**Background**
A consumer pet brand wants a toy for indoor cats that are alone for much of the day. It is a saucer-shaped, battery-driven toy that roams the floor by itself and pokes a feather out round its rim at unpredictable moments. The brand sells it under its own name and has it made under contract.

The maker is a toy factory with a toolroom, plastics presses, printing and assembly lines. Its suppliers cover die casting, stamping, turned and headed metal, springs, rubber, textiles, motors, batteries and circuit boards.

**Goals**
- Travel at 0.1 m/s or more on smooth hard floors, and get away from walls and furniture without help.
- Show at least 25 mm of feather outside the body, from at least five directions, and hide it completely in between.
- Pick up loose hair on the way.
- Let the owner change the feather and whatever gathers the hair without opening the body. A small tool may come in the box.
- Work from one button, with a soft glow through the top while on.
- Play for one hour per charge, and recharge within two hours.

**Constraints**
- 100,000 a year, at no more than 6 US dollars ex works, packed.
- At most 175 mm across and 105 mm high with the feather in, and at most 400 g.
- A 5 kg cat may stand on it (50 N), or pin it down and pull the feather with 30 N.
- Floors carry cat hair and litter dust. Hair must not stop the drive.
- Charging is by a standard USB-C receptacle, whose shell measures 8.94 × 3.2 mm. The toy must not run while charging.
- Any lithium cells must have passed UN 38.3. The toy must meet the EMC rules for household goods.

---

## What the cat and the floor ask

I plan for 350 g, or 3.4 N. A cat standing right over the drive wheels puts its 50 N there, on top of the toy's own share. A pull on the feather must pass through its holder, crank and shaft without stripping gears. Hair calls for a cover round the drive near the floor, and the price rules out a motor or sensor for every function.

## Where everything goes

| Choice | Taken | Rejected | Why it loses |
|---|---|---|---|
| Steering | One motor, swivelling two-wheel turret | Two driven wheels with bump sensors | A second motor, reducer and driver, plus sensors, against the price |
| Feather | Folding arm, six openings | Fixed arm in a slit all round | The feather never hides, and the slit leaves no rim to join the shells |
| Drives | One below the feather chamber, one above | Both beside it | A 72 mm gearbox beside the 78 mm chamber blocks at least one opening; two leave four of the five asked |
| Motors | Flat, 15 mm high | Upright, 25 mm long | Two add 20 mm: 92 + 20 = 112 mm, over 105 |
| Energy | One 9 g lithium pouch | Three AA rechargeables, about 80 g | 350 − 9 + 80 = 421 g, over 400 |

The body is 156 mm across and 92 mm high.

## One motor that drives and turns

A 130-size motor drives an upright shaft through 2 × 3.2 × 3.2 = 20.5 to 1. Inside the turret, a 10-tooth pinion on that shaft drives a 16-tooth crown on the axle, so the total is 32.8 to 1. Sixteen teeth is the most that fits: a seventeenth brings the crown's rim to 5.2 mm from the axle, where the cover leaves 5.15.

The turret turns freely about the same shaft. It stands 26 mm ahead of the centre and the rear rollers 32 mm behind it, so the tyres carry 3.4 × 32/58 = 1.9 N. The front rollers hang 0.8 mm clear to keep it so. At a friction of 0.7:

- **Rolling:** the motor's 0.2 mN m puts 0.2 × 20.5 × 0.6 = 2.5 mN m on the shaft. The tyres resist swivelling with 1.9 × 0.7 × 10.5 = 14 mN m, so the toy runs straight.
- **Blocked:** the wheels skid at 1.9 × 0.7 × 8 = 10.6 mN m, or 6.6 at the shaft before losses. Skidding tyres lose their sideways hold, and the turret walks round against an estimated 3 mN m of drag.
- **Available:** 2.2 × 20.5 × 0.6 = 27 mN m at stall, 7 rated.

The turret bears on a greased acetal bush. With 52 N on it, the flange sees 52/51 mm² = 1 MPa. The 2 mm axle sees 26 N × 2.8 mm / 0.785 mm³ = 93 MPa. The gearbox lid lies 0.2 mm under the chamber floor, which stops it from lifting.

## A feather that works as a pawl

A crank carries a pivot at radius 35, and the feather's tip is 73 mm from that pivot. Six dividers end in round noses at radius 39.

- **Forward:** each divider folds the feather back until its tip, 73 − 35 = 38 mm from the centre, slips past the nose. A light spring swings it into the next passage.
- **Reverse:** the crank pushes it out of that opening, 35 + 73 − 78 = 30 mm beyond the rim.

The pivot can hardly go further out: its 6 mm eye already passes the noses by 1 mm.

A belt reduces 2 to 1 ahead of the same gears, for 41 to 1. The motor could stall at 2.2 × 41 × 0.6 = 54 mN m. The belt slips at an estimated 43 when new and 26 when aged, against about 2 needed. When a cat holds the feather, the controller stops the motor at 0.2 A; should it fail to, the belt slips.

## One set of gears, twice

Both gearboxes use the same module 0.5 wheels. Four moulds supply three pinions and two each of crown, spur and output wheels, which serves the price. The shafts run in nine identical brass eyelets.

## Everything splits at the seam

The openings, the feather passages and the charging port are all centred on the seam, 39 mm up. Each shell and tray therefore has only half of each opening and leaves its mould without slides. Bosses and ribs lean 0.7°.

The dome's rim hangs 0.2 mm over ribs on the deck. A paw bends its tabs that far, then presses on the ribs, 1.3 mm above the cell.

## Hair

The turret's flange reaches partly over a raised lip round its opening. A felt ring lies on the floor under its own weight. Its carrier hangs loose in the belly, free to drop 1.5 mm and rise 2.1, so it takes almost no load off the tyres.

## Pieces and processes

| Pieces | Material | Process |
|---|---|---|
| Shells, trays, gearbox cases, turret, covers, button, ring carrier | ABS | Injection moulding |
| Dome, diffuser | PC, smoked and milky | Injection moulding |
| Rollers, crown and output wheels, pulleys, hubs, bush, crank | Acetal | Injection moulding; slides for the pulley grooves |
| Pinions, spur wheels, feather holder and plug | PA6 | Injection moulding |
| Axle and three shafts | C10C steel, nickel plated | Cold heading |
| Tyres | Natural rubber | Compression moulding |
| Hair ring | Felt | Die cutting |
| Feather spring | Stainless 301 | Coiling |
| Two boards | FR4 | Etched and populated |

At 100,000 a year moulds pay for themselves. Wheels are pressed home on a blind bore's floor or on a shoulder, so assembly needs no gauges.

Bought in are the motors, cell, belt, eyelets, pins, connectors, button switch, feather, one washer and 23 tapping screws.

## Power and leads

The 400 mAh cell has its own protection circuit. Eleven leads run to the main board under the dome; those from below climb through the rear divider, out of the feather's way. None enters the turret, which turns without end. The four connectors all differ, so none can be swapped.

The button stops on the deck after 0.9 mm, before the switch bottoms at 1.3.

## Assembly and service

1. Build the turret into the drive gearbox, pressing the output wheel on while the turret is open below.
2. Lay rollers, drive unit, port board and chamber floor in the lower shell.
3. Build the feather drive, cell and main board on the deck, lower it in and plug in the leads.
4. Add the button and the top, and drive four screws from below.
5. Click in the ring carrier and stick on the felt.

No lead is fixed to the top, so it lifts off freely. The felt peels off. The feather's plug snaps into its holder, and tweezers release it through side windows.

## Check against the brief

| Target | Verdict |
|---|---|
| 0.1 m/s | Met by calculation: 180 rpm on 16 mm wheels, 0.15 m/s |
| Gets away from obstacles | To be tested; relies on tyre friction |
| 25 mm of feather, five directions, hidden between | Length and directions met: 30 mm, of which 27 is feather and 3 its plug, in six directions. Hiding to be judged by eye: drawn in, it lies wholly inside the rim, but the openings stay open |
| Hair pick-up; hair kept out of the drive | To be tested; the lip is a barrier, not a seal, and the slots for the wheels are open, to litter dust as well |
| Feather and pad changed from outside | Pad met. Feather to be tested: the windows lie 10 to 13 mm inside the rim |
| One button; soft glow | Button met; glow to be judged by eye |
| One hour | To be tested: 1.48 Wh / 1.1 W = 1.35 h when new, and 0.8 × 1.48 Wh / 1.1 W = 1.08 h when the cell has lost a fifth. A 300 mAh cell, 5 mm shorter, would then miss, at 0.8 h. The 1.1 W must still be measured in play |
| Recharge in two hours | To be tested: 0.4 Ah at 0.3 A is 1.3 hours plus the taper |
| No running while charging | Not shown yet: the controller is to keep both motors off while the port has power; its firmware must be written and tested |
| 175 × 105 mm, 400 g | Size met: 156 × 92 mm. Mass not shown yet: 350 g is the plan, and the pieces must be added up |
| 50 N cat | To be tested; axle and bush are lightly stressed, the gearbox shelf is unproven, and its stress under 52 N must be worked out |
| 30 N pull | To be tested, and marginal: 30 N × 8 mm / 0.785 mm³ = 306 MPa in the rotor shaft, near the yield of drawn low-carbon wire. The crank arm has 0.5 mm to rise before the deck catches it. The shaft needs a stronger steel before release |
| USB-C | Met: 9.4 × 3.6 mm opening for the 8.94 × 3.2 mm shell |
| UN 38.3, EMC | Cell report due from its supplier; EMC to be tested, with 100 nF across each motor |
| 100,000 a year | Not shown: moulding and heading suit it, but cavities, cycle times and assembly hours are still to be worked out |
| 6 dollars | Not costed: parts, labour and packing must be priced before moulds are ordered. Served by single-motor steering, shared gears and moulds without slides for the large pieces |

I accept two more trade-offs. The axle cover clears the floor by only 1.8 mm, so rugs are out. The belt's grip falls as it ages.

design.py (build123d, millimetres) builds the pieces and their assembly, and ends with product, the parts list, where each made piece names the folder of its shop programs. Its other words: bodies: what moves as one, the first standing still; joins: how the copies of a body hold; joints: a tree, each at 0 in the pose drawn; holds_by: the pair that keeps a setting, or hand, or load; lifted: off the floor for this move; flexible: thin and springy; stops: copies that meet at the end of a range; couples: gears, screws, belts and cables; followers: pushed along until they touch; rolls: how it runs on the floor; springs: their two ends; cables: drawn only; order: each copy with the way it comes from, and how far; show: about six seconds of the product at work; along: threaded on before the wire is fixed; pushed: stays until it is moved on; in_place: wound, tied or threaded where it sits; carries: the load of its use; yearly: how many are made in a year; spec: the ratings, loads, sizes and flows of such a product; drives: what moves each axis; tools: tool points with their payload. Part 1 of 2:

FILE: design.py
"""UFO cat toy: a saucer that roams on a bump-and-go turret and pokes a feather out of six slots."""
import collections
import functools
import math

from build123d import *


# ---- Saucer
DIAMETER, HEIGHT = 156, 92
RIM = 25  # radius of the fully rounded rim
SEAM = 39
RADIUS, BELLY, CROWN_Z = DIAMETER / 2, SEAM - RIM, SEAM + RIM
WALL = 2.4
REVEAL = 0.3  # shadow line at the seam
LIP_W, LIP_H = 1.1, 1.6  # locating lip
SLOTS, SLOT_W, SLOT_H, SLOT_EDGE = 6, 29, 14, 0.4
COLLAR_R, COLLAR_Z, COLLAR_SLOPE = 45, 10, 0.7
FOOT_X, FOOT_Y, FOOT_D, FOOT_Z, FOOT_SLOPE, FOOT_FLARE = 37.5, 32, 19.5, 5.3, 0.085, 6
FOOT_WALL, SOLE = 1.55, 1.2
ROLLER_D, ROLLER_W, ROLLER_CROWN = 15, 9, 1.2
ROLLER_WEB, ROLLER_WEB_R = 1.8, (2.6, 4.7)
OUTRIGGER_LIFT = 0.8  # the front rollers hang clear, so that the tyres carry the weight, also when worn by 0.4
DOME_R, DOME_H = 45, 29
DOME_WALL, DOME_FOOT, DOME_TAB, DOME_TAB_ROOT, DOME_SCREW_R = 2.2, 55.5, 2, 20, 50.5
DOME_SEATS, SEAT_Z = (0, 120, 240), DOME_FOOT - 0.2  # ribs on the deck that take a tread off the dome's tabs

RING_D, RING_T = 60, 7
RING_BORE, RING_NOTCH_R = 39, 11  # a notch clears each front foot
CARRIER_D, CARRIER_T, RING_DROP = 49, 0.9, 1.5
LEG_X, LEG_W, LEG_T, LEG_BARB, LEG_PLAY = 23.2, 6.4, 1, 0.8, 0.2  # two tapered, barbed legs, loose in the collar
RING_RISE = COLLAR_Z - RING_T - CARRIER_T

# ---- Moulding and fastening
DRAFT, PIN_DRAFT = 0.7, 0.55
LEAN = math.tan(math.radians(DRAFT))
SHUT_OFF = 5  # degrees of lean at the edge of a window, where the mould's halves shut on each other
GATE_ROOM = 0.8  # kept free in front of a gate, whose vestige stands up to 0.5 proud
CASE_CORNER, TRAY_CORNER = 0.7, 0.9  # inside radii between walls: half the wall
ROOT, RIB_ROOT, SEAT_ROOT = 0.6, 0.45, 0.3  # under bosses and lugs, under thin ribs, and within the lead-in of a mating hole
LEAD = 0.3  # lead-in of bores and spigots
SHAFT_D, PRESS_BORE, PIN_BORE, GEAR_BORE, CLEAR_BORE = 2, 1.95, 2.05, 2.2, 2.6
BORE_FLOOR, SHOULDER_D, SHOULDER_L = 0.8, 3, 0.6  # each wheel is pressed home: on the floor of its blind bore, or on a shoulder of its shaft
END_FLOAT = 0.2
GEAR_PIN_L, ROLLER_PIN_L, PIN_BOSS = 10, 16, 4.5
EYELET_D, EYELET_L, EYELET_FLANGE_D, EYELET_FLANGE = 2.7, 1.2, 4, 0.25  # brass eyelets are the bearings of all four shafts
EYELET_SEAT = EYELET_D + 0.05  # each lies captive between its seat and a wheel's hub
SMALL_BOSS, SMALL_PILOT, SMALL_HOLE = 4.8, 1.6, 2.3  # 2 mm tapping screws
LARGE_BOSS, LARGE_PILOT, LARGE_HOLE = 6.2, 2.1, 2.9  # 2.6 mm tapping screws
POST_R, POST_D, WELL_D, WELL_FLOOR, SPIGOT_D = 60, 9, 6, 1.8, 5
TRAY_SCREW_R, TRAY_SCREW_ANGLE = 66, 21.5

# ---- Feather chamber: two trays that meet at the seam
CHAMBER_R, CHAMBER_H, DIVIDER_NOSE = 39, SLOT_H / 2, 2.9  # the dividers end in round noses at this radius
TRAY, TRAY_GAP, TRAY_PLAY = 1.8, 0.2, 0.3
PASSAGE_H = CHAMBER_H - 0.2
PASSAGE_IN, PASSAGE_OUT = (30, 18.6, 1.8), (77, 14.2, 6.5)  # distance from the centre, half width, corner radius
HUB_PLATE_R = 42.5
TRAY_GATE_Y = WALL + GATE_ROOM - RADIUS  # a flat on the front divider's rim takes the gate
CAP = TRAY_GAP + TRAY  # height of the dividers' caps from the seam
DECK_Z = SEAM + CHAMBER_H + TRAY
BAY = (48, 5, 77, 24.7)  # port bay in the rear divider: y and half width at both ends
HOOD_Z = 43.5
LEAD_WAY = 5.2  # lets a plug through the deck

# ---- Turret
TURRET_Y, TURRET_D, TURRET_Z = -26, 35, 4.2
TURRET_TOP, TURRET_ROOF, TURRET_WALL, FLANGE_D, JOURNAL_D = 17.7, 1.2, 1.4, 38, 5
THRUST_D, THRUST_T, BUSH_D, BUSH_SEAT, BUSH_PLAY = 10, 1.2, 7, 3.5, 0.2  # a greased bush in the gearbox bears on the turret, which traps its flange
BUSH_BOSS, HANGER_T, HANGER_TAPER = BUSH_D + 2.8, 1.2, 0.1  # when the toy is lifted, the turret hangs by the output wheel on a rim of the bush's boss
SHELF_Z = TURRET_TOP + THRUST_T
TURRET_LIP_D = FLANGE_D + 1.6
LIP_GAP, BARREL_GAP = 1.5, 0.9  # cocked by the 1.8 degrees of its play, the turret closes these by 0.8 and 0.4
TRACK, TYRE_W = 21, 3
WHEEL_D, DRUM_D, RIDGE_D, TYRE_STRETCH = 16, 10, 11.2, 0.4
AXLE_Z = WHEEL_D / 2
CHEEK_X, CHEEK_T, COVER_T, COVER_SCREW_Y = 7.6, 1.3, 1.2, 8.3
STEP_W, STEP_D, STEP_Z = 21.5, 28.5, 3.1
HUMP_W, HUMP_L, HUMP_Z = 15, 9, 1.8
HUMP_RELIEF = 0.5  # the mouth of the hump's hollow is chamfered, to clear the axle crown's rim
COVER_GATE_Y = TURRET_D / 2 - TURRET_WALL - GATE_ROOM  # a flat on the cover's rim takes the gate

# ---- Gears, module 0.5; both gearboxes share them. Heights count from the pinion's axis
MODULE, PRESSURE, SHIFT, ADDENDUM, THINNING = 0.5, 20, 0.25, 0.9, 0.05
PINION_TEETH, WHEEL_TEETH, CROWN_TEETH, AXLE_TEETH = 10, 32, 20, 16
CENTRES = MODULE * (PINION_TEETH + WHEEL_TEETH) / 2
PINION_R, PINION_L = MODULE * PINION_TEETH / 2, 5
CROWN_TOOTH = ((-0.1, 1.05, 0.46), (0.2, 1.4, 0.43), (0.8, 1.62, 0.24))  # past the pitch circle, root width, tip width
CROWN_TIP, CROWN_ROOT, CROWN_BACK, CROWN_RIM = PINION_R - 0.3, PINION_R + 0.75, 4.4, 0.95
GEAR_LOW, GEAR_HIGH, GEAR_HUB, PIN_LOW = 1.3, 7.2, 3.8, -1.5
CROWN_LIFT = 0.1  # up to the lid's thrust pads; there the contact ratio is still 1.16
SPUR_FACE, OUTPUT_FACE = (5, 6.8), (1.8, 4.3)
SPUR_SEAT = SPUR_FACE[1] + 0.15  # the lid's thrust boss keeps the gate on the spur wheel's web 0.55 off the ceiling
OUTPUT_LOW, OUTPUT_HIGH, STUB_TOP, STUB_D = 3.3, 7.05, 8.5, 1.95  # the output wheel is hollow below its web, and its stub runs in the lid's eyelet

# ---- 130-size motor
MOTOR_D, MOTOR_FLATS, MOTOR_L, MOTOR_SHAFT = 20, 15, 25, 9.5
NOSE_D, NOSE_L, TAIL_D, TAIL_L, TAG_X, TAG_L = 6, 1.6, 10, 2, 7.6, 2.8
CASE_WALL, LID_T, LUG_T = 1.4, 1.2, 1.8
CASE_HALF, MOTOR_ROOM, MOTOR_BED = MOTOR_FLATS / 2, MOTOR_L + 0.3, 13.6

# ---- Drive gearbox
DRIVE_Z = COLLAR_Z + WALL + CASE_WALL + CASE_HALF
DRIVE_GEARS = [(0, TURRET_Y + k * CENTRES) for k in range(3)]  # output wheel, spur wheel, crown wheel
DRIVE_MOTOR_Y = DRIVE_GEARS[2][1] + 3.2 + BORE_FLOOR + MOTOR_SHAFT
DRIVE_ROOM = (-11, 11, TURRET_Y - 9.5, DRIVE_MOTOR_Y + MOTOR_ROOM)
DRIVE_STEP_Y = DRIVE_GEARS[2][1] + 2.7
LID_SCREWS = [(15.5, 0), (-15.5, 26)]
MOUNT_SCREWS = [(21, -15), (-21, -15)]

# ---- Feather gearbox
FEATHER_Z = DECK_Z + CASE_HALF
FEATHER_CROWN = (4, 15)
FEATHER_MOTOR_X, FEATHER_MOTOR_Y = -5, -20
FEATHER_ROOM = (-15.7, FEATHER_MOTOR_X + MOTOR_ROOM, -31.2, 23)
COVER_SCREWS = [(25.7, 10), (-21.2, 18), (-21.2, -26)]
BELT_X, BELT, SMALL_PULLEY_R, LARGE_PULLEY_R = -12, 1, 3, 6  # the cord, and the radii of its middle
GROOVE_ANGLE, PULLEY_W, SMALL_PULLEY_HUB, PULLEY_NOSE = 60, 3, 2.5, 3.3
COUNTERSHAFT_X = FEATHER_CROWN[0] - 3.7

# ---- Feather rotor
# The feather is a pawl. Forward, each divider folds it back until its tip, 73 - 35 = 38 from the centre, slips past the nose at 39;
# a light spring then swings it into the next passage. In reverse the crank pushes it out of that slot, 35 + 73 - 78 = 30 beyond the rim.
CRANK_R, FEATHER_REACH = 35, 73  # from the centre to the pivot, and from the pivot to the tip
CRANK_PIN_D, CRANK_LOW, ARM_Z, ARM_T, ARM_W = 4, 41.4, 43.1, 2.4, 8
FEATHER_AXIS_Z, EYE_LOW, EYE_HIGH, EYE_D, EYE_BORE = 38.5, 35.3, 40.9, 6, 4.25
HOLDER_L, HOLDER_W, HOLDER_H, SOCKET_AT = 39, 5.2, 4.4, 28  # right out, the socket's mouth lies 4 inside the rim and the plug's grip stands out of it
STEM, BOW, BOW_FROM, BOW_TO = 3.2, 3.6, 6, 18  # the stem bows round the nose that the pivot passes
FOLDED, STRAIGHT = 4, 180  # the holder's stops, counted from the line from the pivot to the centre
PEG_D, STOP_D, STOP_R, STOP_ANGLE, STOP_LAP = 2.4, 2, 4.2, -105, 1.3  # two pins meet when it is straight, and are the spring's seats
SPRING_WIRE, SPRING_R, SPRING_PITCH, SPRING_TURNS, SPRING_LEG = 0.2, 2.5, 0.24, 7, 3.3
SPRING_PRELOAD = 80  # degrees; 0.18 N mm when straight, 0.58 N mm and 740 MPa when folded
KEY_W, KEY_H, KEY_L, KEY_PLAY, PRONG_T, FUNNEL = 3.4, 2.6, 9.5, 0.1, 1.05, 0.5  # the plug's key is an oblong, pointed fork: it only enters with its barbs to the windows
BARB, BARB_AT = 0.45, 6.5  # goes in with 3 N; the square barbs hold 50 N, until tweezers pinch them through the windows
TIP_GAP, TIP_T = 2, 0.5  # beyond the barbs the prongs splay, so that their tips meet only after the barbs have cleared the socket
PLUG_D, PLUG_BAND, PLUG_NOSE_D, PLUG_L, QUILL_D, QUILL_SEAT = 4.4, 1.6, 2.8, 7, 1.2, 0.8
VANE_W = 10
CRANK_ANGLE, FOLD = 55, 16.6

# ---- Electrics
BOARD_T = 1.6
BOARD_R, BOARD_Z, BOARD_SCREW_R, BOARD_SCREW_ANGLE = 31, 68, 22.5, 120
DIFFUSER_R, DIFFUSER_H, DIFFUSER_SKIRT, DIFFUSER_WALL, EAR_T = 19.5, 8, 3, 1.3, 1.8
Series = collections.namedtuple("Series", "pitch rims height back mouth plug_end hole")  # back, mouth and plug_end count from the pins
PH, EH = Series(2, 3.9, 4.8, 1.35, 6.25, 8.1, 0.75), Series(2.5, 5, 4.2, 1.5, 6.7, 8.8, 1)  # JST PH and JST EH, side entry
SOCKET_R = 23.2
SOCKETS = {"cell": (180, 3, PH), "port": (90, 4, PH), "drive": (45, 2, PH), "feather": (0, 2, EH)}  # angle, ways, series: no two are alike, so no leads can be swapped
CELL_L, CELL_W, CELL_T, CELL_X = 37, 20, 6, -41  # 602035 pouch with its protection strip
CELL_Z = DECK_Z + 0.2
USB_W, USB_H, USB_L, USB_MOUTH = 8.94, 3.2, 6.8, 77.6  # USB Type-C receptacle
PORT_W, PORT_H, PORT_TOP = 9.4, 3.6, SEAM - USB_H / 2
PORT_OUTLINE = [(7.5, 53.5), (14, 63), (14, 72.5), (6, 74), (6, 76.4)]
PORT_SCREWS = [(10, 67.5), (-10, 67.5)]
PORT_WIRE_Y, PORT_WIRE_PITCH, RISER_Y = 63.5, 3.6, 51
BUTTON_Y, BUTTON_D, BUTTON_FLANGE_Z = 57.5, 9, 57
BUTTON_FLOAT, BUTTON_STOP, SWITCH_TRAVEL = 0.6, 0.9, 1.3  # the switch clicks at 0.6; the deck stops the button before the switch bottoms
HOOD_FEET = [(-7.3, BUTTON_Y), (7.3, BUTTON_Y)]  # pass a heavy press on to the port board and the post under it
BUTTON_SEAT, BUTTON_GUIDE_Z = BUTTON_FLANGE_Z + BUTTON_FLOAT, 49
SWITCH_W, SWITCH_BODY, SWITCH_H = 6, 3.6, 5
WIRE_D = 1  # 28 AWG


def polar(r, angle):
    return r * math.cos(math.radians(angle)), r * math.sin(math.radians(angle))


def heading(a, b):
    return math.degrees(math.atan2(b[1] - a[1], b[0] - a[0]))


CENTRE = [(0, 0)]
FEET = [(sx * FOOT_X, sy * FOOT_Y, ROLLER_D / 2 + OUTRIGGER_LIFT * (sy < 0)) for sy in (-1, 1) for sx in (-1, 1)]
RING_NOTCHES = [(x, y - TURRET_Y) for x, y, _ in FEET[:2]]
POSTS = [polar(POST_R, a) for a in (30, 150, 210, 330)]
TRAY_SCREWS = [polar(TRAY_SCREW_R, a - TRAY_SCREW_ANGLE) for a in (0, 180)]
DOME_ANGLES = (270, 30, 150)
DOME_SCREWS = [polar(DOME_SCREW_R, a) for a in DOME_ANGLES]
BOARD_SCREWS = [polar(BOARD_SCREW_R, BOARD_SCREW_ANGLE + a) for a in (0, 180)]
AXLE_SCREWS = [(0, COVER_SCREW_Y), (0, -COVER_SCREW_Y)]
SPUR_ANGLE = heading((0, 0), FEATHER_CROWN) - math.degrees(math.acos(math.hypot(*FEATHER_CROWN) / 2 / CENTRES))
FEATHER_GEARS = [(0, 0), polar(CENTRES, SPUR_ANGLE), FEATHER_CROWN]
DRIVE_MOTOR = Plane((0, DRIVE_MOTOR_Y, DRIVE_Z), x_dir=(1, 0, 0), z_dir=(0, -1, 0))
FEATHER_MOTOR = Plane((FEATHER_MOTOR_X, FEATHER_MOTOR_Y, FEATHER_Z), x_dir=(0, 1, 0), z_dir=(-1, 0, 0))
COUNTERSHAFT = Plane((COUNTERSHAFT_X, FEATHER_CROWN[1], FEATHER_Z), x_dir=(0, 1, 0), z_dir=(-1, 0, 0))
TURRET_CEILING = TURRET_TOP - TURRET_ROOF
PINION_Z = TURRET_CEILING - 0.7 - PINION_L
JOURNAL_LOW, JOURNAL_HIGH = PINION_Z + PINION_L + END_FLOAT + EYELET_FLANGE, DRIVE_Z + OUTPUT_LOW - END_FLOAT - EYELET_FLANGE
SHAFT_TOP = OUTPUT_HIGH - BORE_FLOOR
SHAFT_LENGTHS = {"axle": TRACK + TYRE_W - 2 * BORE_FLOOR, "drive": DRIVE_Z + SHAFT_TOP - PINION_Z - BORE_FLOOR,
                 "counter": 16.9, "rotor": FEATHER_Z + SHAFT_TOP - CRANK_LOW - BORE_FLOOR}
LARGE_PULLEY_HUB = FEATHER_MOTOR_X - NOSE_L - EYELET_FLANGE - END_FLOAT - SHOULDER_L - BELT_X
SHOULDERS = {"axle": SHAFT_LENGTHS["axle"] / 2 + GEAR_LOW - SHOULDER_L, "counter": COUNTERSHAFT_X - BORE_FLOOR - BELT_X - LARGE_PULLEY_HUB - SHOULDER_L}
CRANK_STOP_ANGLE = 180 + STRAIGHT + STOP_ANGLE + 2 * math.degrees(math.asin(STOP_D / 2 / STOP_R))
LEG_ANGLE = math.degrees(math.acos((SPRING_R + (SPRING_WIRE + STOP_D) / 2) / STOP_R))  # from a pin to where the spring's leg leaves the coil
SPRING_START = 180 + FOLD + STOP_ANGLE + LEG_ANGLE
SPRING_WRAP = 360 * SPRING_TURNS + CRANK_STOP_ANGLE - LEG_ANGLE - SPRING_START
LOW = (Align.CENTER, Align.CENTER, Align.MIN)


# ---- Features that many pieces use

def turned(outline, places=CENTRE, mode=Mode.ADD):
    """An outline of (radius, z), revolved about an upright axis at each place."""
    with BuildSketch(Plane.XZ) as section:
        Polygon(*outline, align=None)
    body = revolve(section.sketch, Axis.Z, mode=Mode.PRIVATE)
    with Locations(*places):
        add(body, mode=mode)


def post(places, root, tip, d, mode=Mode.ADD, lead=0):
    """A drafted round post, d across at its tip."""
    r, back = d / 2, math.copysign(lead, root - tip)
    nose = [(r, tip + back), (r - lead, tip)] if lead else [(r, tip)]
    turned([(0, root), (r + LEAN * abs(tip - root), root), *nose, (0, tip)], places, mode)


def bore(places, mouth, end, d, lead=LEAD, draft=0):
    """A pin hole, d across behind the lead-in at its mouth."""
    r = d / 2
    entry = [(r + lead, mouth), (r, mouth + math.copysign(lead, end - mouth))] if lead else [(r, mouth)]
    turned([(0, mouth), *entry, (r - abs(end - mouth) * math.tan(math.radians(draft)), end), (0, end)], places, Mode.SUBTRACT)


def deep_bore(places, mouth, end, d):
    """A drafted hole that is d across where the screw or shaft bears, about 4 from its mouth."""
    bore(places, mouth, end, d + 0.08, draft=PIN_DRAFT)


def block(area, root, tip, corner=0, mode=Mode.ADD, lean=DRAFT):
    """A drafted block on the area (x0, x1, y0, y1) at its root."""
    x0, x1, y0, y1 = area
    with BuildSketch(Plane.XY.offset(root)) as plan:
        with Locations(((x0 + x1) / 2, (y0 + y1) / 2)):
            RectangleRounded(x1 - x0, y1 - y0, corner) if corner else Rectangle(x1 - x0, y1 - y0)
    extrude(plan.sketch, tip - root, taper=lean, mode=mode)


def grown(area, by):
    return area[0] - by, area[1] + by, area[2] - by, area[3] + by


def lugs(places, room, z0, z1, d=SMALL_BOSS + 1.2):
    """Flat round-ended ears from the nearer side wall of a case out to each screw."""
    with BuildSketch(Plane.XY.offset(z0)) as plan:
        for x, y in places:
            wall = room[1] + CASE_WALL / 2 if x > 0 else room[0] - CASE_WALL / 2
            with Locations((x, y)):
                Circle(d / 2)
            with Locations(((x + wall) / 2, y)):
                Rectangle(abs(x - wall), d)
    extrude(plan.sketch, z1 - z0)


def round_inside(body, radius, where=lambda middle: True):
    """Rounds the sharp inside corners of a moulding, or those whose middles lie where given."""
    sides = collections.defaultdict(list)
    for face in body.faces():
        for edge in face.edges():
            sides[edge].append((face.normal_at(edge @ 0.5), edge % 0.5))
    hollow = [edge for edge, ((normal, way), *others) in sides.items() if others and normal.cross(others[0][0]).dot(way) < -0.4]
    fillet([edge for edge in hollow if where(edge @ 0.5)], radius)


def level(z):
    return lambda middle: abs(middle.Z - z) < 0.01


def tail_window(motor):
    """The outline of the seat for a motor's tail, with the window for its solder tags."""
    half, high = TAG_X + 1.3, 1.7
    corner = half - high * math.tan(math.radians(SHUT_OFF))
    with BuildSketch(motor.offset(-MOTOR_L)) as tail:
        Circle(TAIL_D / 2 + 0.03)
        Polygon((half, 0), (corner, high), (-corner, high), (-half, 0), (-corner, -high), (corner, -high), align=None)
    return tail.sketch


def motor_seats(motor):
    """Half-round seats for a motor's nose and tail, and a bed for its flats, whose ends stay square."""
    with BuildSketch(motor) as nose:
        Circle(NOSE_D / 2 + 0.03)
    extrude(nose.sketch, NOSE_L + 0.3, mode=Mode.SUBTRACT)
    extrude(tail_window(motor), -TAIL_L, mode=Mode.SUBTRACT)
    front, lean = 0.05 + 0.5 * LEAN, CASE_HALF * LEAN
    with BuildSketch(Plane(motor.origin, x_dir=motor.z_dir, z_dir=motor.x_dir)) as bed:
        Polygon((front + lean, 0), (front, CASE_HALF), (lean - MOTOR_ROOM, CASE_HALF), (-MOTOR_ROOM, 0), (lean - MOTOR_ROOM, -CASE_HALF), (front, -CASE_HALF), align=None)
    extrude(bed.sketch, MOTOR_BED / 2, both=True, mode=Mode.SUBTRACT)


def spur_teeth(teeth, shift, z0, z1):
    """Involute teeth with a profile shift; one tooth points along x."""
    pitch, angle = MODULE * teeth / 2, math.radians(PRESSURE)
    base, root, tip = pitch * math.cos(angle), pitch + MODULE * (shift - 1.25), pitch + MODULE * (shift + ADDENDUM)
    thickness, start = MODULE * (math.pi / 2 + 2 * shift * math.tan(angle)) - THINNING, max(base, root)

    def half(r):
        roll = math.acos(min(base / r, 1))
        return math.degrees(thickness / pitch / 2 + math.tan(angle) - angle - math.tan(roll) + roll)

    flank = (start, start + 0.4 * (tip - start), tip)
    with BuildSketch(Plane.XY.offset(z0)) as section:
        with BuildLine():
            for k in range(teeth):
                at, on = 360 * k / teeth, 360 * (k + 1) / teeth
                for side in (-1, 1):
                    ThreePointArc(*[polar(r, at + side * half(r)) for r in flank])
                    if start > root:
                        Line(polar(root, at + side * half(start)), polar(start, at + side * half(start)))
                Line(polar(tip, at - half(tip)), polar(tip, at + half(tip)))
                Line(polar(root, at + half(start)), polar(root, on - half(start)))
        make_face()
    extrude(section.sketch, z1 - z0)


def crown_teeth(teeth):
    """A disc with face teeth that point down at a pinion whose axis lies at z = 0; one tooth points along x."""
    pitch = MODULE * teeth / 2
    turned([(0, CROWN_ROOT), (pitch + CROWN_RIM, CROWN_ROOT), (pitch + CROWN_RIM, CROWN_BACK), (0, CROWN_BACK)])
    sections = []
    for past, root, tip in CROWN_TOOTH:
        with BuildSketch(Plane.YZ.offset(pitch + past)) as section:
            Polygon((-root / 2, CROWN_ROOT), (-tip / 2, CROWN_TIP), (tip / 2, CROWN_TIP), (root / 2, CROWN_ROOT), align=None)
        sections.append(section.sketch)
    tooth = loft(sections, ruled=True, mode=Mode.PRIVATE)
    with PolarLocations(0, teeth):
        add(tooth)


# ---- Skin

@functools.cache
def saucer(inset=0):
    """The round body, or the surface that lies inset under its skin."""
    with BuildPart() as body:
        with BuildSketch(Plane.XZ):
            with Locations((0, SEAM)):
                SlotOverall(DIAMETER - 2 * inset, 2 * (RIM - inset))
            split(bisect_by=Plane.YZ)
        revolve(axis=Axis.Z)
    return body.part


@functools.cache
def belly(inset=0):
    """The saucer with its four flared feet and its collar."""
    foot_r, collar_z = FOOT_D / 2 - inset * FOOT_WALL / WALL, COLLAR_Z + inset
    with BuildPart() as body:
        add(saucer(inset))
        turned([(0, FOOT_Z), (foot_r, FOOT_Z), (foot_r + FOOT_SLOPE * 18, FOOT_Z + 18), (0, FOOT_Z + 18)], [f[:2] for f in FEET])
        roots = [e for e in body.edges() if BELLY - 0.1 < e.center().Z < BELLY + 6 and abs(e.center().Y) > 15 and e.bounding_box().size.X < 25]
        fillet(roots, FOOT_FLARE + 0.8 * inset)
        r = COLLAR_R - inset / 2
        turned([(0, collar_z), (r, collar_z), (r + 5 * COLLAR_SLOPE, collar_z + 5), (0, collar_z + 5)])
    return body.part


@functools.cache
def rim_openings():
    """Six feather slots and the charging port, all centred on the seam."""
    with BuildPart() as openings:
        for k in range(SLOTS):
            with BuildSketch(Plane.YZ.offset(RADIUS - 10)) as slot:
                with Locations((0, SEAM)):
                    SlotOverall(SLOT_W, SLOT_H)
            add(extrude(slot.sketch, 14, mode=Mode.PRIVATE), rotation=(0, 0, 360 * k / SLOTS))
        with BuildSketch(Plane.XZ.offset(4 - RADIUS)):  # USB Type-C opening
            with Locations((0, SEAM)):
                SlotOverall(PORT_W, PORT_H)
        extrude(amount=-8)
    return openings.part


def beside_slots(width):
    """The room above the seam round each slot, which the locating lip leaves out."""
    with BuildSketch(Plane.XY.offset(SEAM)) as plan:
        with PolarLocations(RADIUS - 3, SLOTS):
            Rectangle(12, width)
    extrude(plan.sketch, LIP_H + 1, mode=Mode.SUBTRACT)


def slotted(body):
    """A body with the rim's openings cut, and the slots' outer edges rounded."""
    with BuildPart() as skin:
        add(body)
        add(rim_openings(), mode=Mode.SUBTRACT)
        on_skin = lambda p: abs(math.hypot(math.hypot(p.X, p.Y) - RADIUS + RIM, p.Z - SEAM) - RIM) < 0.01
        fillet([e for e in skin.edges(Select.NEW) if on_skin(e @ 0.5) and abs(e.center().X) > SLOT_W / 2], SLOT_EDGE)
    return skin.part


def make_lower_shell():
    inner_r, floor, lip_foot = RADIUS - WALL, COLLAR_Z + WALL, TURRET_LIP_D / 2 + ROOT + 0.1
    cap, port_z, lug_z = SEAM - CAP, PORT_TOP - BOARD_T, DRIVE_Z - LUG_T
    with BuildPart() as fittings:
        post(POSTS, COLLAR_Z, cap, POST_D)
        post(POSTS, cap, SEAM - 0.1, SPIGOT_D, lead=LEAD)
        round_inside(fittings, SEAT_ROOT)
        post(TRAY_SCREWS, COLLAR_Z, cap, LARGE_BOSS)
        post(PORT_SCREWS, COLLAR_Z, port_z, SMALL_BOSS)
        post(MOUNT_SCREWS, COLLAR_Z, lug_z, SMALL_BOSS)
        post([(0, BUTTON_Y)], COLLAR_Z, port_z, 2.6)  # under the switch
        with BuildPart() as lip:  # round the turret, with its root on a piece of the floor
            post([(0, TURRET_Y)], COLLAR_Z, floor, 2 * lip_foot)
            post([(0, TURRET_Y)], COLLAR_Z, TURRET_CEILING - LIP_GAP, TURRET_LIP_D)
            round_inside(lip, ROOT)
        for side in (-1, 1):  # ribs that locate the gearbox
            x = side * (DRIVE_ROOM[1] + CASE_WALL + 0.8)
            block((x - 0.7, x + 0.7, 8, 20), floor - 1, floor + 3)
        add(belly(1), mode=Mode.INTERSECT)
    with BuildPart() as shell:
        add(slotted(belly()))
        split(bisect_by=Plane.XY.offset(SEAM), keep=Keep.BOTTOM)
        add(belly(WALL), mode=Mode.SUBTRACT)
        round_inside(shell, WALL / 2, level(floor))  # within the collar
        add(fittings.part)
        round_inside(shell, ROOT, lambda middle: math.hypot(middle.X, middle.Y - TURRET_Y) > lip_foot and belly(1).is_inside(middle))  # the fittings' roots
        turned([(inner_r, SEAM), (inner_r + LIP_W, SEAM), (inner_r + LIP_W, SEAM + LIP_H - LEAD), (inner_r + LIP_W - LEAD, SEAM + LIP_H), (inner_r, SEAM + LIP_H)])
        beside_slots(SLOT_W + 5)
        turned([(RADIUS - REVEAL, SEAM - REVEAL), (RADIUS + 1, SEAM - REVEAL), (RADIUS + 1, SEAM + 1), (RADIUS - REVEAL, SEAM + 1)], mode=Mode.SUBTRACT)
        for x, y, pin_z in FEET:
            with Locations((x, y)):
                add(pin_seats(pin_z))
        add(rim_openings(), mode=Mode.SUBTRACT)
        tongue_x, tongue_y = PORT_OUTLINE[-1]  # recess for the port board
        block((-tongue_x - 0.4, tongue_x + 0.4, tongue_y - 3, tongue_y + 0.3), SEAM + LIP_H, port_z - 0.2, mode=Mode.SUBTRACT)
        post([(0, TURRET_Y)], TURRET_CEILING, COLLAR_Z, TURRET_D + 2 * BARREL_GAP, Mode.SUBTRACT)
        for side in (-1, 1):  # slots for the ring carrier's legs, with room for the barbs to pass
            x0, x1 = sorted((side * (LEG_X - LEG_T - LEG_BARB), side * (LEG_X + LEG_PLAY)))
            block((x0, x1, TURRET_Y - LEG_W / 2 - LEG_PLAY, TURRET_Y + LEG_W / 2 + LEG_PLAY), floor, COLLAR_Z, mode=Mode.SUBTRACT)
        post(POSTS, COLLAR_Z, cap - WELL_FLOOR, WELL_D, Mode.SUBTRACT)
        bore(POSTS, cap - WELL_FLOOR, SEAM, LARGE_HOLE, 0)
        deep_bore(TRAY_SCREWS, cap, 21, LARGE_PILOT)
        deep_bore(PORT_SCREWS, port_z, 21.5, SMALL_PILOT)
        deep_bore(MOUNT_SCREWS, lug_z, floor, SMALL_PILOT)
    return shell.part


@functools.cache
def pin_seats(pin_z):
    """The sole of a foot beside its roller, with two open seats for the pin."""
    window, top = ROLLER_W + 0.8, pin_z + 2
    with BuildPart() as seats:
        Cylinder(FOOT_D / 2 - 0.7, SOLE, align=LOW)
        with BuildSketch():
            Circle(FOOT_D / 2 - 0.7)
            Rectangle(FOOT_D, 5, mode=Mode.INTERSECT)
        extrude(amount=top - FOOT_Z)
        block((-window / 2 - 0.06, window / 2 + 0.06, -FOOT_D, FOOT_D), top - FOOT_Z, 0, mode=Mode.SUBTRACT)
        r, z = SHAFT_D / 2 + 0.03, pin_z - FOOT_Z
        with BuildSketch(Plane.YZ):
            with Locations((0, z + 0.03)):
                Circle(r)
            Polygon((-r, z + 0.03), (r, z + 0.03), (r + 0.03, z + 1.6), (r + 0.4, z + 2), (-r - 0.4, z + 2), (-r - 0.03, z + 1.6), align=None)
        extrude(amount=ROLLER_PIN_L / 2 + 0.2, both=True, mode=Mode.SUBTRACT)
    return seats.part.moved(Location((0, 0, FOOT_Z)))


def make_upper_shell():
    recess_r, cap, tab = RADIUS - WALL + LIP_W + 0.15, SEAM + CAP, DOME_FOOT + DOME_TAB
    with BuildPart() as fittings:
        post(POSTS, CROWN_Z, cap, LARGE_BOSS)
        post(POSTS, cap, SEAM + 0.1, SPIGOT_D, lead=LEAD)
        post(DOME_SCREWS, CROWN_Z, tab, SMALL_BOSS)
        post([(0, BUTTON_Y)], CROWN_Z, BUTTON_SEAT, BUTTON_D + 3.4)
        add(saucer(1), mode=Mode.INTERSECT)
    with BuildPart() as shell:
        add(slotted(saucer()))
        split(bisect_by=Plane.XY.offset(SEAM), keep=Keep.TOP)
        add(saucer(WALL), mode=Mode.SUBTRACT)
        with BuildPart(mode=Mode.SUBTRACT):  # recess for the lip
            post(CENTRE, SEAM, SEAM + LIP_H + 0.2, 2 * recess_r)
            beside_slots(SLOT_W + 4)
        add(fittings.part)
        post(CENTRE, CROWN_Z - WALL - 1, CROWN_Z, 2 * DOME_R + 0.4, Mode.SUBTRACT)
        add(rim_openings(), mode=Mode.SUBTRACT)
        bore([(0, BUTTON_Y)], BUTTON_SEAT, CROWN_Z + 1, BUTTON_D + 0.6, 0.4, DRAFT)
        deep_bore(POSTS, SEAM + 0.1, 60, LARGE_PILOT)
        bore(DOME_SCREWS, tab, CROWN_Z - 1.7, SMALL_PILOT)
    return shell.part


@functools.cache
def cupola(r, h, skirt, foot):
    """Half an ellipsoid on a drafted skirt that stands on z = foot."""
    with BuildPart() as body:
        with BuildSketch(Plane.XZ):
            with BuildLine():
                crown = EllipticalCenterArc((0, foot + skirt), r, h, start_angle=0, arc_size=89) @ 1
                Polyline((crown.X, crown.Y), (0, crown.Y), (0, foot), (r + LEAN * skirt, foot), (r, foot + skirt))
            make_face()
        revolve(axis=Axis.Z)
    return body.part


def ears(angles, inner, screw_r, width, z, thickness, root=0):
    """Round-ended tabs with screw holes; they may widen to their root."""
    with BuildSketch(Plane.XY.offset(z)) as plan:
        for angle in angles:
            with Locations(Rot(0, 0, angle) * Pos(screw_r, 0)):
                Circle(width / 2)
                back, half = inner - screw_r, max(root, width) / 2
                Polygon((back, -half), (0, -width / 2), (0, width / 2), (back, half), align=None)
                Circle(SMALL_HOLE / 2, mode=Mode.SUBTRACT)
    extrude(plan.sketch, thickness)


def make_dome():
    skirt = HEIGHT - DOME_H - DOME_FOOT
    with BuildPart() as dome:
        add(cupola(DOME_R, DOME_H, skirt, DOME_FOOT))
        ears(DOME_ANGLES, DOME_R - DOME_WALL, DOME_SCREW_R, 7, DOME_FOOT, DOME_TAB, DOME_TAB_ROOT)
        add(cupola(DOME_R - DOME_WALL, DOME_H - DOME_WALL, skirt, DOME_FOOT), mode=Mode.SUBTRACT)
    return dome.part


def make_roller():
    half, r = ROLLER_W / 2, ROLLER_D / 2
    with BuildPart() as roller:
        with BuildSketch(Plane.XZ):
            with BuildLine():
                ThreePointArc((r - ROLLER_CROWN, -half), (r, 0), (r - ROLLER_CROWN, half))
                Polyline((r - ROLLER_CROWN, half), (0, half), (0, -half), (r - ROLLER_CROWN, -half))
            make_face()
        revolve(axis=Axis.Z)
        for side in (-1, 1):  # cored from both sides
            turned([(2.3, side * half), (5, side * half), *[(x, side * ROLLER_WEB / 2) for x in ROLLER_WEB_R[::-1]]], mode=Mode.SUBTRACT)
        bore(CENTRE, half, -half, GEAR_BORE)
    return roller.part


def make_cleaning_ring():
    with BuildPart() as ring:
        with BuildSketch():
            Circle(RING_D / 2)
            Circle(RING_BORE / 2, mode=Mode.SUBTRACT)
            with Locations(*RING_NOTCHES):
                Circle(RING_NOTCH_R, mode=Mode.SUBTRACT)
        extrude(amount=RING_T)
    return ring.part


def make_ring_carrier():
    catch = COLLAR_Z + WALL + RING_DROP - RING_T
    tip, lean = catch + 2.2, LEAN * catch
    with BuildPart() as carrier:
        with BuildSketch():
            Circle(CARRIER_D / 2)
            Rectangle(2 * (LEG_X - lean), CARRIER_D, mode=Mode.INTERSECT)
            Circle(RING_BORE / 2, mode=Mode.SUBTRACT)
        extrude(amount=CARRIER_T)
        with BuildPart():
            with BuildSketch(Plane.XZ):
                Polygon((LEG_X - LEG_T - 2 * lean, CARRIER_T), (LEG_X - lean, CARRIER_T), (LEG_X, catch), (LEG_X + LEG_BARB, catch), (LEG_X + LEG_BARB, catch + 0.4),
                        (LEG_X - 0.2, tip), (LEG_X - LEG_T, tip), align=None)
                mirror(about=Plane.YZ)
            extrude(amount=LEG_W / 2, both=True)
            block((-CARRIER_D, CARRIER_D, -LEG_W / 2, LEG_W / 2), CARRIER_T, tip, mode=Mode.INTERSECT, lean=SHUT_OFF)
    return carrier.part


# ---- Feather chamber

def passage(start, wall):
    """One passage from the seam plane up, as seen from inside (wall 0) or outside: round-ended at the slot, nearly square within."""
    sections = []
    for u in (start, PASSAGE_OUT[0]):
        t = (u - PASSAGE_IN[0]) / (PASSAGE_OUT[0] - PASSAGE_IN[0])
        half, corner = (a + t * (b - a) + wall for a, b in zip(PASSAGE_IN[1:], PASSAGE_OUT[1:]))
        top = PASSAGE_H + wall
        with BuildSketch(Plane.YZ.offset(u)) as section:
            Polygon((-half - 0.05, -1), (half + 0.05, -1), (half - 0.05 * top, top), (-half + 0.05 * top, top), align=None)
            fillet(section.vertices().group_by(Axis.Y)[-1], corner)
        sections.append(section.sketch)
    return loft(sections, ruled=True, mode=Mode.PRIVATE)


def beside_seam(shape, side):
    """A shape that was drawn upward from z = 0, laid above (1) or below (-1) the seam."""
    return shape.moved(Location((0, 0, SEAM), (0, 0 if side > 0 else 180, 0)))


@functools.cache
def chamber_room(side):
    """The half of the round chamber and its six passages that lies on one side of the seam."""
    with BuildPart() as room:
        r = CHAMBER_R + DIVIDER_NOSE / 2
        turned([(0, -1), (r + 0.05, -1), (r - 0.05 * CHAMBER_H, CHAMBER_H), (0, CHAMBER_H)])
        way = passage(PASSAGE_IN[0], 0)
        for k in range(SLOTS):
            add(way, rotation=(0, 0, 360 * k / SLOTS))
        noses = [polar(CHAMBER_R + DIVIDER_NOSE, 360 * (k + 0.5) / SLOTS) for k in range(SLOTS)]
        turned([(0, -1), (DIVIDER_NOSE - 0.05, -1), (DIVIDER_NOSE + 0.05 * CHAMBER_H, CHAMBER_H), (0, CHAMBER_H)], noses, Mode.SUBTRACT)
    return beside_seam(room.part, side)


@functools.cache
def tray_blank(side):
    """The outside of a tray: a plate with the chamber and passages raised from it, not yet trimmed to the shell."""
    with BuildPart() as blank:
        turned([(0, 0), (RADIUS, 0), (RADIUS, CAP), (HUB_PLATE_R, CAP), (HUB_PLATE_R - 0.3, CHAMBER_H + TRAY), (0, CHAMBER_H + TRAY)])
        way = passage(35.3, TRAY)
        for k in range(SLOTS):
            add(way, rotation=(0, 0, 360 * k / SLOTS))
        split(bisect_by=Plane.XY.offset(TRAY_GAP), keep=Keep.TOP)
        round_inside(blank, TRAY_CORNER, level(CAP))
        block((-12, 12, -RADIUS - 1, TRAY_GATE_Y + LEAN * TRAY), CAP, 0, mode=Mode.SUBTRACT)
        post(POSTS, CAP / 2, 0, POST_D)  # pads on which the trays meet
        post([(side * x, y) for x, y in TRAY_SCREWS], CAP / 2, 0, LARGE_BOSS)
    return beside_seam(blank.part, side)


def port_bay(root, tip, wall=0, mode=Mode.ADD, lean=SHUT_OFF):
    y0, half0, y1, half1 = BAY
    with BuildSketch(Plane.XY.offset(root)) as plan:
        Polygon((-half0 - wall / 2, y0 - wall), (half0 + wall / 2, y0 - wall), (half1 + 1.2 * wall, y1), (-half1 - 1.2 * wall, y1), align=None)
    extrude(plan.sketch, tip - root, taper=lean, mode=mode)


@functools.cache
def floor_body():
    with BuildPart() as floor:
        add(tray_blank(-1))
        add(saucer(WALL + TRAY_PLAY), mode=Mode.INTERSECT)
        for x, y, pin_z in FEET:  # forks that hold the roller pins down
            block((x - 7.9, x + 7.9, y - 1.2, y + 1.2), SEAM - CAP + 0.5, pin_z + SHAFT_D / 2 + 0.03, 0.8)
        round_inside(floor, ROOT, lambda middle: abs(abs(middle.X) - FOOT_X) < 8 and abs(abs(middle.Y) - FOOT_Y) < 1.3)
        for x, y, pin_z in FEET:
            block((x - 5.2, x + 5.2, y - 2, y + 2), pin_z, pin_z + ROLLER_D / 2 + 0.8, mode=Mode.SUBTRACT)
        port_bay(SEAM, SEAM - CAP - 0.1, mode=Mode.SUBTRACT, lean=DRAFT)
        bore(POSTS, SEAM - CAP, SEAM, SPIGOT_D + 0.25)
        bore(TRAY_SCREWS, SEAM - CAP, SEAM, LARGE_HOLE, 0)
    return floor.part


def make_chamber_floor():
    with BuildPart() as floor:
        add(floor_body())
        add(chamber_room(-1), mode=Mode.SUBTRACT)
    return floor.part


def feather_case_walls(root, tip):
    """Cross walls that carry the feather motor's nose and the countershaft."""
    x1, x0 = FEATHER_MOTOR_X - 0.05, FEATHER_MOTOR_X - 0.05 - NOSE_L
    block((x0, x1, FEATHER_ROOM[2] - 0.5, FEATHER_MOTOR_Y + MOTOR_D / 2), root, tip)
    block((x0, x1, FEATHER_CROWN[1] - 4.5, FEATHER_ROOM[3] + 0.5), root, tip)


def feather_case_seats():
    motor_seats(FEATHER_MOTOR)
    with BuildSketch(COUNTERSHAFT.offset(PINION_L)) as seat:
        Circle(EYELET_SEAT / 2)
    extrude(seat.sketch, BORE_FLOOR + SHAFT_LENGTHS["counter"] - PINION_L + 0.5, mode=Mode.SUBTRACT)


def thrust_pads(gears, z, toward_pinion):
    """Under a lid: bored thrust bosses over the spur wheel and the crown wheel, and a pad behind the crown's disc where it meshes."""
    _, spur, crown = gears
    x, y = polar(4.7, toward_pinion)
    for centre, face in ((spur, SPUR_SEAT), (crown, GEAR_HIGH + CROWN_LIFT)):
        post([centre], z + CASE_HALF + 0.5, z + face, 3.7)
        bore([centre], z + face, z + CASE_HALF + LID_T, PIN_BORE)
    post([(crown[0] + x, crown[1] + y)], z + CASE_HALF + 0.5, z + CROWN_BACK + CROWN_LIFT, 2.2, lead=LEAD)


@functools.cache
def deck_body():
    gear_seat, output_seat, hood_top = FEATHER_Z + GEAR_LOW - 0.1, FEATHER_Z + OUTPUT_LOW - 0.1, HOOD_Z + TRAY
    pocket = (CELL_X - CELL_L / 2 - 0.5, CELL_X + CELL_L / 2 + 0.5, -CELL_W / 2 - 0.5, CELL_W / 2 + 0.5)
    with BuildPart() as deck:
        add(tray_blank(1))
        port_bay(SEAM + CAP / 2, hood_top, TRAY)
        add(saucer(WALL + TRAY_PLAY), mode=Mode.INTERSECT)
        port_bay(SEAM, HOOD_Z, mode=Mode.SUBTRACT)
        round_inside(deck, TRAY_CORNER, level(HOOD_Z))
        block(grown(FEATHER_ROOM, CASE_WALL + 0.1), DECK_Z - 0.5, FEATHER_Z, 2.6)
        block(FEATHER_ROOM, FEATHER_Z, DECK_Z, 1.2, Mode.SUBTRACT)
        feather_case_walls(DECK_Z - 0.5, FEATHER_Z)
        round_inside(deck, CASE_CORNER, lambda middle: middle.Z > DECK_Z - 0.1)
        post(COVER_SCREWS, DECK_Z - 0.5, FEATHER_Z, SMALL_BOSS)
        post(FEATHER_GEARS[:1], DECK_Z - 0.5, output_seat, PIN_BOSS + 0.5)
        post(FEATHER_GEARS[1:], DECK_Z - 0.5, gear_seat, PIN_BOSS)
        block(grown(pocket, 1.8), DECK_Z - 0.7, CELL_Z + 2, 2.3)
        round_inside(deck, ROOT, level(DECK_Z))
        lugs(COVER_SCREWS, FEATHER_ROOM, DECK_Z - 0.5, DECK_Z + 3, 1.2)
        feather_case_seats()
        block(pocket, CELL_Z + 2, CELL_Z, 0.5, Mode.SUBTRACT)
        round_inside(deck, RIB_ROOT, level(CELL_Z))
        for side in (-1, 1):  # the dome's rim lands on these walls, 1.3 above the cell
            y = side * (pocket[3] + 0.9)
            block((CELL_X - 9.5, CELL_X + 6.5, y - 0.8, y + 0.8), CELL_Z + 2, SEAT_Z)
        with BuildPart(mode=Mode.PRIVATE) as seat:
            block((DOME_R - DOME_WALL + 0.1, DOME_R - 0.6, -7, 7), DECK_Z - 0.7, SEAT_Z)
        for angle in DOME_SEATS:
            add(seat.part, rotation=(0, 0, angle))
        round_inside(deck, RIB_ROOT, lambda middle: level(SEAM + PASSAGE_H + TRAY)(middle) and math.hypot(middle.X, middle.Y) > HUB_PLATE_R)
        post([(0, BUTTON_Y)], hood_top - 0.5, BUTTON_GUIDE_Z, 5.6)
        round_inside(deck, ROOT, level(hood_top))
        bore(CENTRE, output_seat, SEAM + CHAMBER_H, CLEAR_BORE + 0.2, 0, PIN_DRAFT)
        bore(CENTRE, SEAM + CHAMBER_H, SEAM + CHAMBER_H + EYELET_L + 0.1, EYELET_SEAT)
        bore(FEATHER_GEARS[1:], gear_seat, FEATHER_Z + PIN_LOW, PIN_BORE)
        post(FEATHER_GEARS[1:], FEATHER_Z + PIN_LOW, DECK_Z, 1.3, Mode.SUBTRACT)
        deep_bore(COVER_SCREWS, FEATHER_Z, DECK_Z, SMALL_PILOT)
        bore(POSTS, SEAM + CAP, SEAM, SPIGOT_D + 0.25)
        bore(TRAY_SCREWS, SEAM + CAP, SEAM, LARGE_HOLE, 0)
        post(HOOD_FEET, HOOD_Z + 0.5, PORT_TOP + 0.1, 2.2)
        bore([(0, BUTTON_Y)], BUTTON_GUIDE_Z, HOOD_Z, 3.3, 0.2, PIN_DRAFT)
        with BuildSketch(Plane.XY.offset(hood_top + ROOT)):  # ways for the leads
            with Locations((0, PORT_WIRE_Y)):
                RectangleRounded(3 * PORT_WIRE_PITCH + 3.4, LEAD_WAY, 1)
            with Locations((0, RISER_Y)):
                RectangleRounded(7.5, LEAD_WAY, 1)
        extrude(amount=SEAM - hood_top, mode=Mode.SUBTRACT)
    return deck.part


def make_deck():
    with BuildPart() as deck:
        add(deck_body())
        add(chamber_room(1), mode=Mode.SUBTRACT)
    return deck.part

def make_feather_cover():
    ceiling = FEATHER_Z + CASE_HALF
    with BuildPart() as cover:
        block(grown(FEATHER_ROOM, CASE_WALL), FEATHER_Z, ceiling + LID_T, 2.6)
        fillet(cover.edges().group_by(Axis.Z)[-1], CASE_CORNER + LID_T)
        block(FEATHER_ROOM, FEATHER_Z, ceiling, 1.2, Mode.SUBTRACT)
        feather_case_walls(ceiling + 0.5, FEATHER_Z)
        round_inside(cover, CASE_CORNER)
        lugs(COVER_SCREWS, FEATHER_ROOM, FEATHER_Z, FEATHER_Z + LUG_T)
        round_inside(cover, ROOT)
        post(BOARD_SCREWS, ceiling + 0.5, BOARD_Z, SMALL_BOSS - 0.4)
        post([(16, 12), (-12, -24)], ceiling + 0.5, BOARD_Z, 2)  # rests under the board
        post(FEATHER_GEARS[1:], ceiling + 0.5, ceiling + 2 * LID_T, PIN_BOSS)  # caps that trap the pins
        round_inside(cover, ROOT, level(ceiling + LID_T))
        feather_case_seats()
        bore(BOARD_SCREWS, BOARD_Z, ceiling, SMALL_PILOT)
        bore(COVER_SCREWS, FEATHER_Z, FEATHER_Z + LUG_T, SMALL_HOLE, 0)
        bore(CENTRE, ceiling, ceiling + LID_T, EYELET_SEAT)
        thrust_pads(FEATHER_GEARS, FEATHER_Z, 180)
    return cover.part


def make_crank():
    top = SEAM + CHAMBER_H - EYELET_FLANGE - END_FLOAT
    pivot = Pos(CRANK_R, 0)
    stop = pivot * Pos(*polar(STOP_R, CRANK_STOP_ANGLE))
    peg = pivot * Rot(0, 0, 180 + FOLDED) * Pos(SOCKET_AT + 0.5, -(HOLDER_W + PEG_D) / 2 - 0.05)
    with BuildPart() as crank:
        with BuildSketch(Plane.XY.offset(ARM_Z)):
            Circle(ARM_W / 2)
            with Locations(pivot):
                Circle(EYE_D / 2 - 0.2)
            Polygon((0, -ARM_W / 2), (stop.position.X, stop.position.Y - STOP_D / 2 - 0.3), (CRANK_R, EYE_D / 2 - 0.2), (0, ARM_W / 2), align=None)
            with Locations(stop):
                Circle(STOP_D / 2 + 0.4)
        extrude(amount=ARM_T)
        post(CENTRE, ARM_Z, CRANK_LOW, 4.8)
        post([pivot], ARM_Z, EYE_LOW - 0.2, CRANK_PIN_D, lead=0.2)
        post([peg], ARM_Z, FEATHER_AXIS_Z - 1, PEG_D)
        post([stop], ARM_Z, EYE_HIGH + 0.3, STOP_D - 0.04)
        turned([(0, ARM_Z), (2.4, ARM_Z), (2.4, top), (0, top)])
        bore(CENTRE, top, CRANK_LOW + BORE_FLOOR, PRESS_BORE)
        bore([pivot], EYE_LOW - 0.2, ARM_Z, SMALL_PILOT, 0.2)
    return crank.part


def make_feather_holder():
    low, high, half = EYE_LOW - FEATHER_AXIS_Z, EYE_HIGH - FEATHER_AXIS_Z, HOLDER_W / 2
    stop, inner, outer = polar(STOP_R, STOP_ANGLE), STEM / 2 - BOW, -STEM / 2 - BOW
    with BuildPart() as holder:
        with BuildSketch():  # bowed stem
            Polygon(polar(EYE_D / 2 - 0.1, 40), (-EYE_D / 2 + 0.2, -0.5), (stop[0] - STOP_D / 2, stop[1]), (stop[0], outer), (BOW_TO + 1, outer), (SOCKET_AT - 1, -half),
                    (SOCKET_AT, -half), (SOCKET_AT, half), (BOW_TO, inner), (BOW_FROM, inner), align=None)
            with Locations(stop):
                Circle(STOP_D / 2 + 0.3)
        extrude(amount=STEM / 2, both=True)
        for end in (low, high):
            post(CENTRE, 0, end, EYE_D - 2 * LEAN * abs(end))
        post([stop], STEM / 2, high + 0.3 + STOP_LAP, STOP_D - 0.04)
        with BuildSketch(Plane.YZ.offset(SOCKET_AT)):
            Rectangle(HOLDER_W, HOLDER_H)
        extrude(amount=HOLDER_L - SOCKET_AT)
        with BuildSketch(Plane.YZ.offset(HOLDER_L)):  # oblong socket
            Rectangle(KEY_W, KEY_H)
        extrude(amount=-KEY_L - 0.4, mode=Mode.SUBTRACT)
        chamfer(holder.faces().sort_by(Axis.X)[-1].inner_wires()[0].edges(), FUNNEL)
        with BuildSketch():  # side windows for the plug's barbs
            with Locations(*[(HOLDER_L - BARB_AT + KEY_PLAY, side * (KEY_W / 2 + 1)) for side in (-1, 1)]):
                Rectangle(KEY_L - BARB_AT - 0.4, 2, align=(Align.MAX, Align.CENTER))
        extrude(amount=HOLDER_H / 2, both=True, mode=Mode.SUBTRACT)
        post(CENTRE, high, low, EYE_BORE, Mode.SUBTRACT)
    return holder.part


def spring_path():
    """The wire's middle as fitted: a leg, the coil, a leg."""
    coil = Edge.make_helix(SPRING_PITCH, SPRING_PITCH * SPRING_WRAP / 360, SPRING_R)
    return [Edge.make_line(coil @ 0 - (coil % 0) * SPRING_LEG, coil @ 0), coil, Edge.make_line(coil @ 1, coil @ 1 + (coil % 1) * SPRING_LEG)]


def make_feather_spring():
    with BuildPart() as spring:
        for path in spring_path():
            with BuildSketch(Plane(path @ 0, z_dir=path % 0)):
                Circle(SPRING_WIRE / 2)
            sweep(path=path, is_frenet=True)
    return spring.part


def make_feather_plug():
    half, high = (KEY_W - KEY_PLAY) / 2, (KEY_H - KEY_PLAY) / 2
    prong = [(0, half), (-BARB_AT, half), (-BARB_AT, half + BARB), (-BARB_AT - 0.5, half + BARB), (-KEY_L, TIP_GAP / 2 + TIP_T), (-KEY_L, TIP_GAP / 2),
             (-BARB_AT, half - PRONG_T), (0, half - PRONG_T)]
    with BuildPart() as plug:
        with BuildSketch():
            Polygon(*prong, align=None)
            mirror(about=Plane.XZ)
        extrude(amount=high, both=True)
        chamfer(plug.edges().filter_by(Axis.Y).group_by(Axis.X)[0], FUNNEL)
        with BuildSketch():  # tapered grip, which the dividers slide over
            Polygon((0, 0), (0, PLUG_D / 2), (PLUG_BAND, PLUG_D / 2), (PLUG_L, PLUG_NOSE_D / 2), (PLUG_L, QUILL_D / 2 + 0.05), (QUILL_SEAT, QUILL_D / 2 + 0.05), (QUILL_SEAT, 0), align=None)
        revolve(axis=Axis.X)
    return plug.part


def make_feather():
    tip, start = FEATHER_REACH - HOLDER_L, PLUG_L + 2
    with BuildPart() as feather:
        turned([(0, QUILL_SEAT), (QUILL_D / 2, QUILL_SEAT), (QUILL_D / 2, start), (0.3, tip - 4), (0, tip - 4)])
        with BuildSketch(Plane.XZ):
            with BuildLine():
                for side in (-1, 1):
                    Spline((0, start - 1.5), (side * 0.36 * VANE_W, start + 4), (side * VANE_W / 2, 0.62 * tip), (side * 0.33 * VANE_W, tip - 4), (0, tip))
            make_face()
        extrude(amount=0.2, both=True)
    return feather.part


# ---- Turret

def make_turret():
    r, cover_top = TURRET_D / 2, TURRET_Z + COVER_T
    with BuildPart() as turret:
        post(CENTRE, TURRET_CEILING, TURRET_Z, TURRET_D)
        post(CENTRE, TURRET_CEILING, TURRET_TOP, FLANGE_D)  # this and all within
        post(CENTRE, TURRET_TOP, JOURNAL_HIGH, JOURNAL_D, lead=LEAD)
        post(CENTRE, TURRET_Z, TURRET_CEILING, 2 * (r - TURRET_WALL - 0.1), Mode.SUBTRACT)
        post(AXLE_SCREWS, TURRET_CEILING, cover_top + 0.7, SMALL_BOSS - 0.2)
        for x in (-CHEEK_X, CHEEK_X):
            block((x - CHEEK_T / 2 - 0.13, x + CHEEK_T / 2 + 0.13, -4, 4), TURRET_CEILING, cover_top + 0.2)
        round_inside(turret, ROOT, level(TURRET_CEILING))
        round_inside(turret, SEAT_ROOT, level(TURRET_TOP))
        post(CENTRE, TURRET_CEILING, JOURNAL_LOW, JOURNAL_D + 0.5)
        half = EYELET_SEAT / 2
        with BuildSketch(Plane.YZ):  # open seats for the axle's eyelets
            with Locations((0, AXLE_Z - 0.02)):
                Circle(half)
            Polygon((-half, AXLE_Z - 0.02), (-half - 0.03, cover_top + 0.6), (-half - 0.4, cover_top + 0.2), (half + 0.4, cover_top + 0.2), (half + 0.03, cover_top + 0.6), (half, AXLE_Z - 0.02), align=None)
        extrude(amount=CHEEK_X + 2, both=True, mode=Mode.SUBTRACT)
        bore(CENTRE, JOURNAL_HIGH, JOURNAL_LOW, CLEAR_BORE, 0, PIN_DRAFT)
        bore(CENTRE, JOURNAL_HIGH, JOURNAL_HIGH - EYELET_L - 0.1, EYELET_SEAT)
        bore(CENTRE, JOURNAL_LOW, JOURNAL_LOW + EYELET_L + 0.1, EYELET_SEAT)
        deep_bore(AXLE_SCREWS, cover_top + 0.7, TURRET_CEILING, SMALL_PILOT)
    return turret.part


def cover_step(root, tip, inset=0, mode=Mode.ADD):
    """The round-ended step under the axle cover, or its hollow."""
    with BuildSketch(Plane.XY.offset(root)) as plan:
        Circle(STEP_D / 2 - inset)
        Rectangle(STEP_W - 2 * inset, STEP_D, mode=Mode.INTERSECT)
    extrude(plan.sketch, tip - root, mode=mode)


def make_axle_cover():
    top, hump = TURRET_Z + COVER_T, (-HUMP_W / 2, HUMP_W / 2, -HUMP_L / 2, HUMP_L / 2)
    with BuildPart() as cover:
        post(CENTRE, TURRET_Z, top, TURRET_D - 2 * TURRET_WALL - 0.3, lead=LEAD)
        cover_step(TURRET_Z, STEP_Z)
        block(hump, STEP_Z, HUMP_Z, 1)
        cover_step(top, STEP_Z + COVER_T, COVER_T, Mode.SUBTRACT)  # this and all that follows
        block(grown(hump, -1.1), STEP_Z + COVER_T, HUMP_Z + 1.05, 0.4, Mode.SUBTRACT)
        chamfer(cover.edges(Select.LAST).group_by(Axis.Z)[-1], HUMP_RELIEF)
        block((-8, 8, COVER_GATE_Y, TURRET_D / 2), TURRET_Z, top, mode=Mode.SUBTRACT, lean=0)
        post(AXLE_SCREWS, STEP_Z + 0.5, top + 0.7, 6.2)
        post(AXLE_SCREWS, STEP_Z, top - 0.5, 4.2, Mode.SUBTRACT)
        bore(AXLE_SCREWS, top - 0.5, top + 0.7, SMALL_HOLE, 0)
        for side in (-1, 1):
            x = side * CHEEK_X
            block((x - 0.6, x + 0.6, -1.2, 1.2), STEP_Z + COVER_T, AXLE_Z - EYELET_SEAT / 2 - 0.02)  # closes the eyelet's seat
            x = side * TRACK / 2
            block((x - TYRE_W / 2 - 0.4, x + TYRE_W / 2 + 0.4, -8.1, 8.1), top, STEP_Z, 0.8, Mode.SUBTRACT)
    return cover.part


def drum_outline(r):
    """The seat of the tyre: a drum with a ridge round its middle."""
    half, ridge = TYRE_W / 2, r + (RIDGE_D - DRUM_D) / 2
    return [(0, -half), (r, -half), (r, -0.7), (ridge, -0.3), (ridge, 0.3), (r, 0.7), (r, half), (0, half)]


def make_wheel_hub():
    with BuildPart() as hub:
        turned(drum_outline(DRUM_D / 2))
        post(CENTRE, -TYRE_W / 2, -TYRE_W / 2 - 0.4, 4.2)
        turned([(2.2, TYRE_W / 2), (3.8, TYRE_W / 2), (3.7, -0.2), (2.3, -0.2)], mode=Mode.SUBTRACT)
        bore(CENTRE, -TYRE_W / 2 - 0.4, TYRE_W / 2 - BORE_FLOOR, PRESS_BORE)
    return hub.part


def make_tyre():
    with BuildPart() as tyre:
        with BuildSketch(Plane.XZ):
            SlotOverall(WHEEL_D, TYRE_W)
            split(bisect_by=Plane.YZ)
        revolve(axis=Axis.Z)
        turned(drum_outline((DRUM_D - TYRE_STRETCH) / 2), mode=Mode.SUBTRACT)
    return tyre.part


def make_turret_bush():
    length, r = JOURNAL_HIGH - TURRET_TOP, BUSH_D / 2 + 0.04
    with BuildPart() as bush:
        turned([(0, 0), (THRUST_D / 2, 0), (THRUST_D / 2, THRUST_T), (r, THRUST_T), (r, length - LEAD), (r - LEAD, length), (0, length)])
        bore(CENTRE, 0, length, JOURNAL_D + BUSH_PLAY + 2 * LEAN * length, LEAD, DRAFT)
    return bush.part


# ---- Drive gearbox

def drive_nose_wall(root, tip):
    block((DRIVE_ROOM[0] - 0.5, DRIVE_ROOM[1] + 0.5, DRIVE_MOTOR_Y - 0.05 - NOSE_L, DRIVE_MOTOR_Y - 0.05), root, tip)
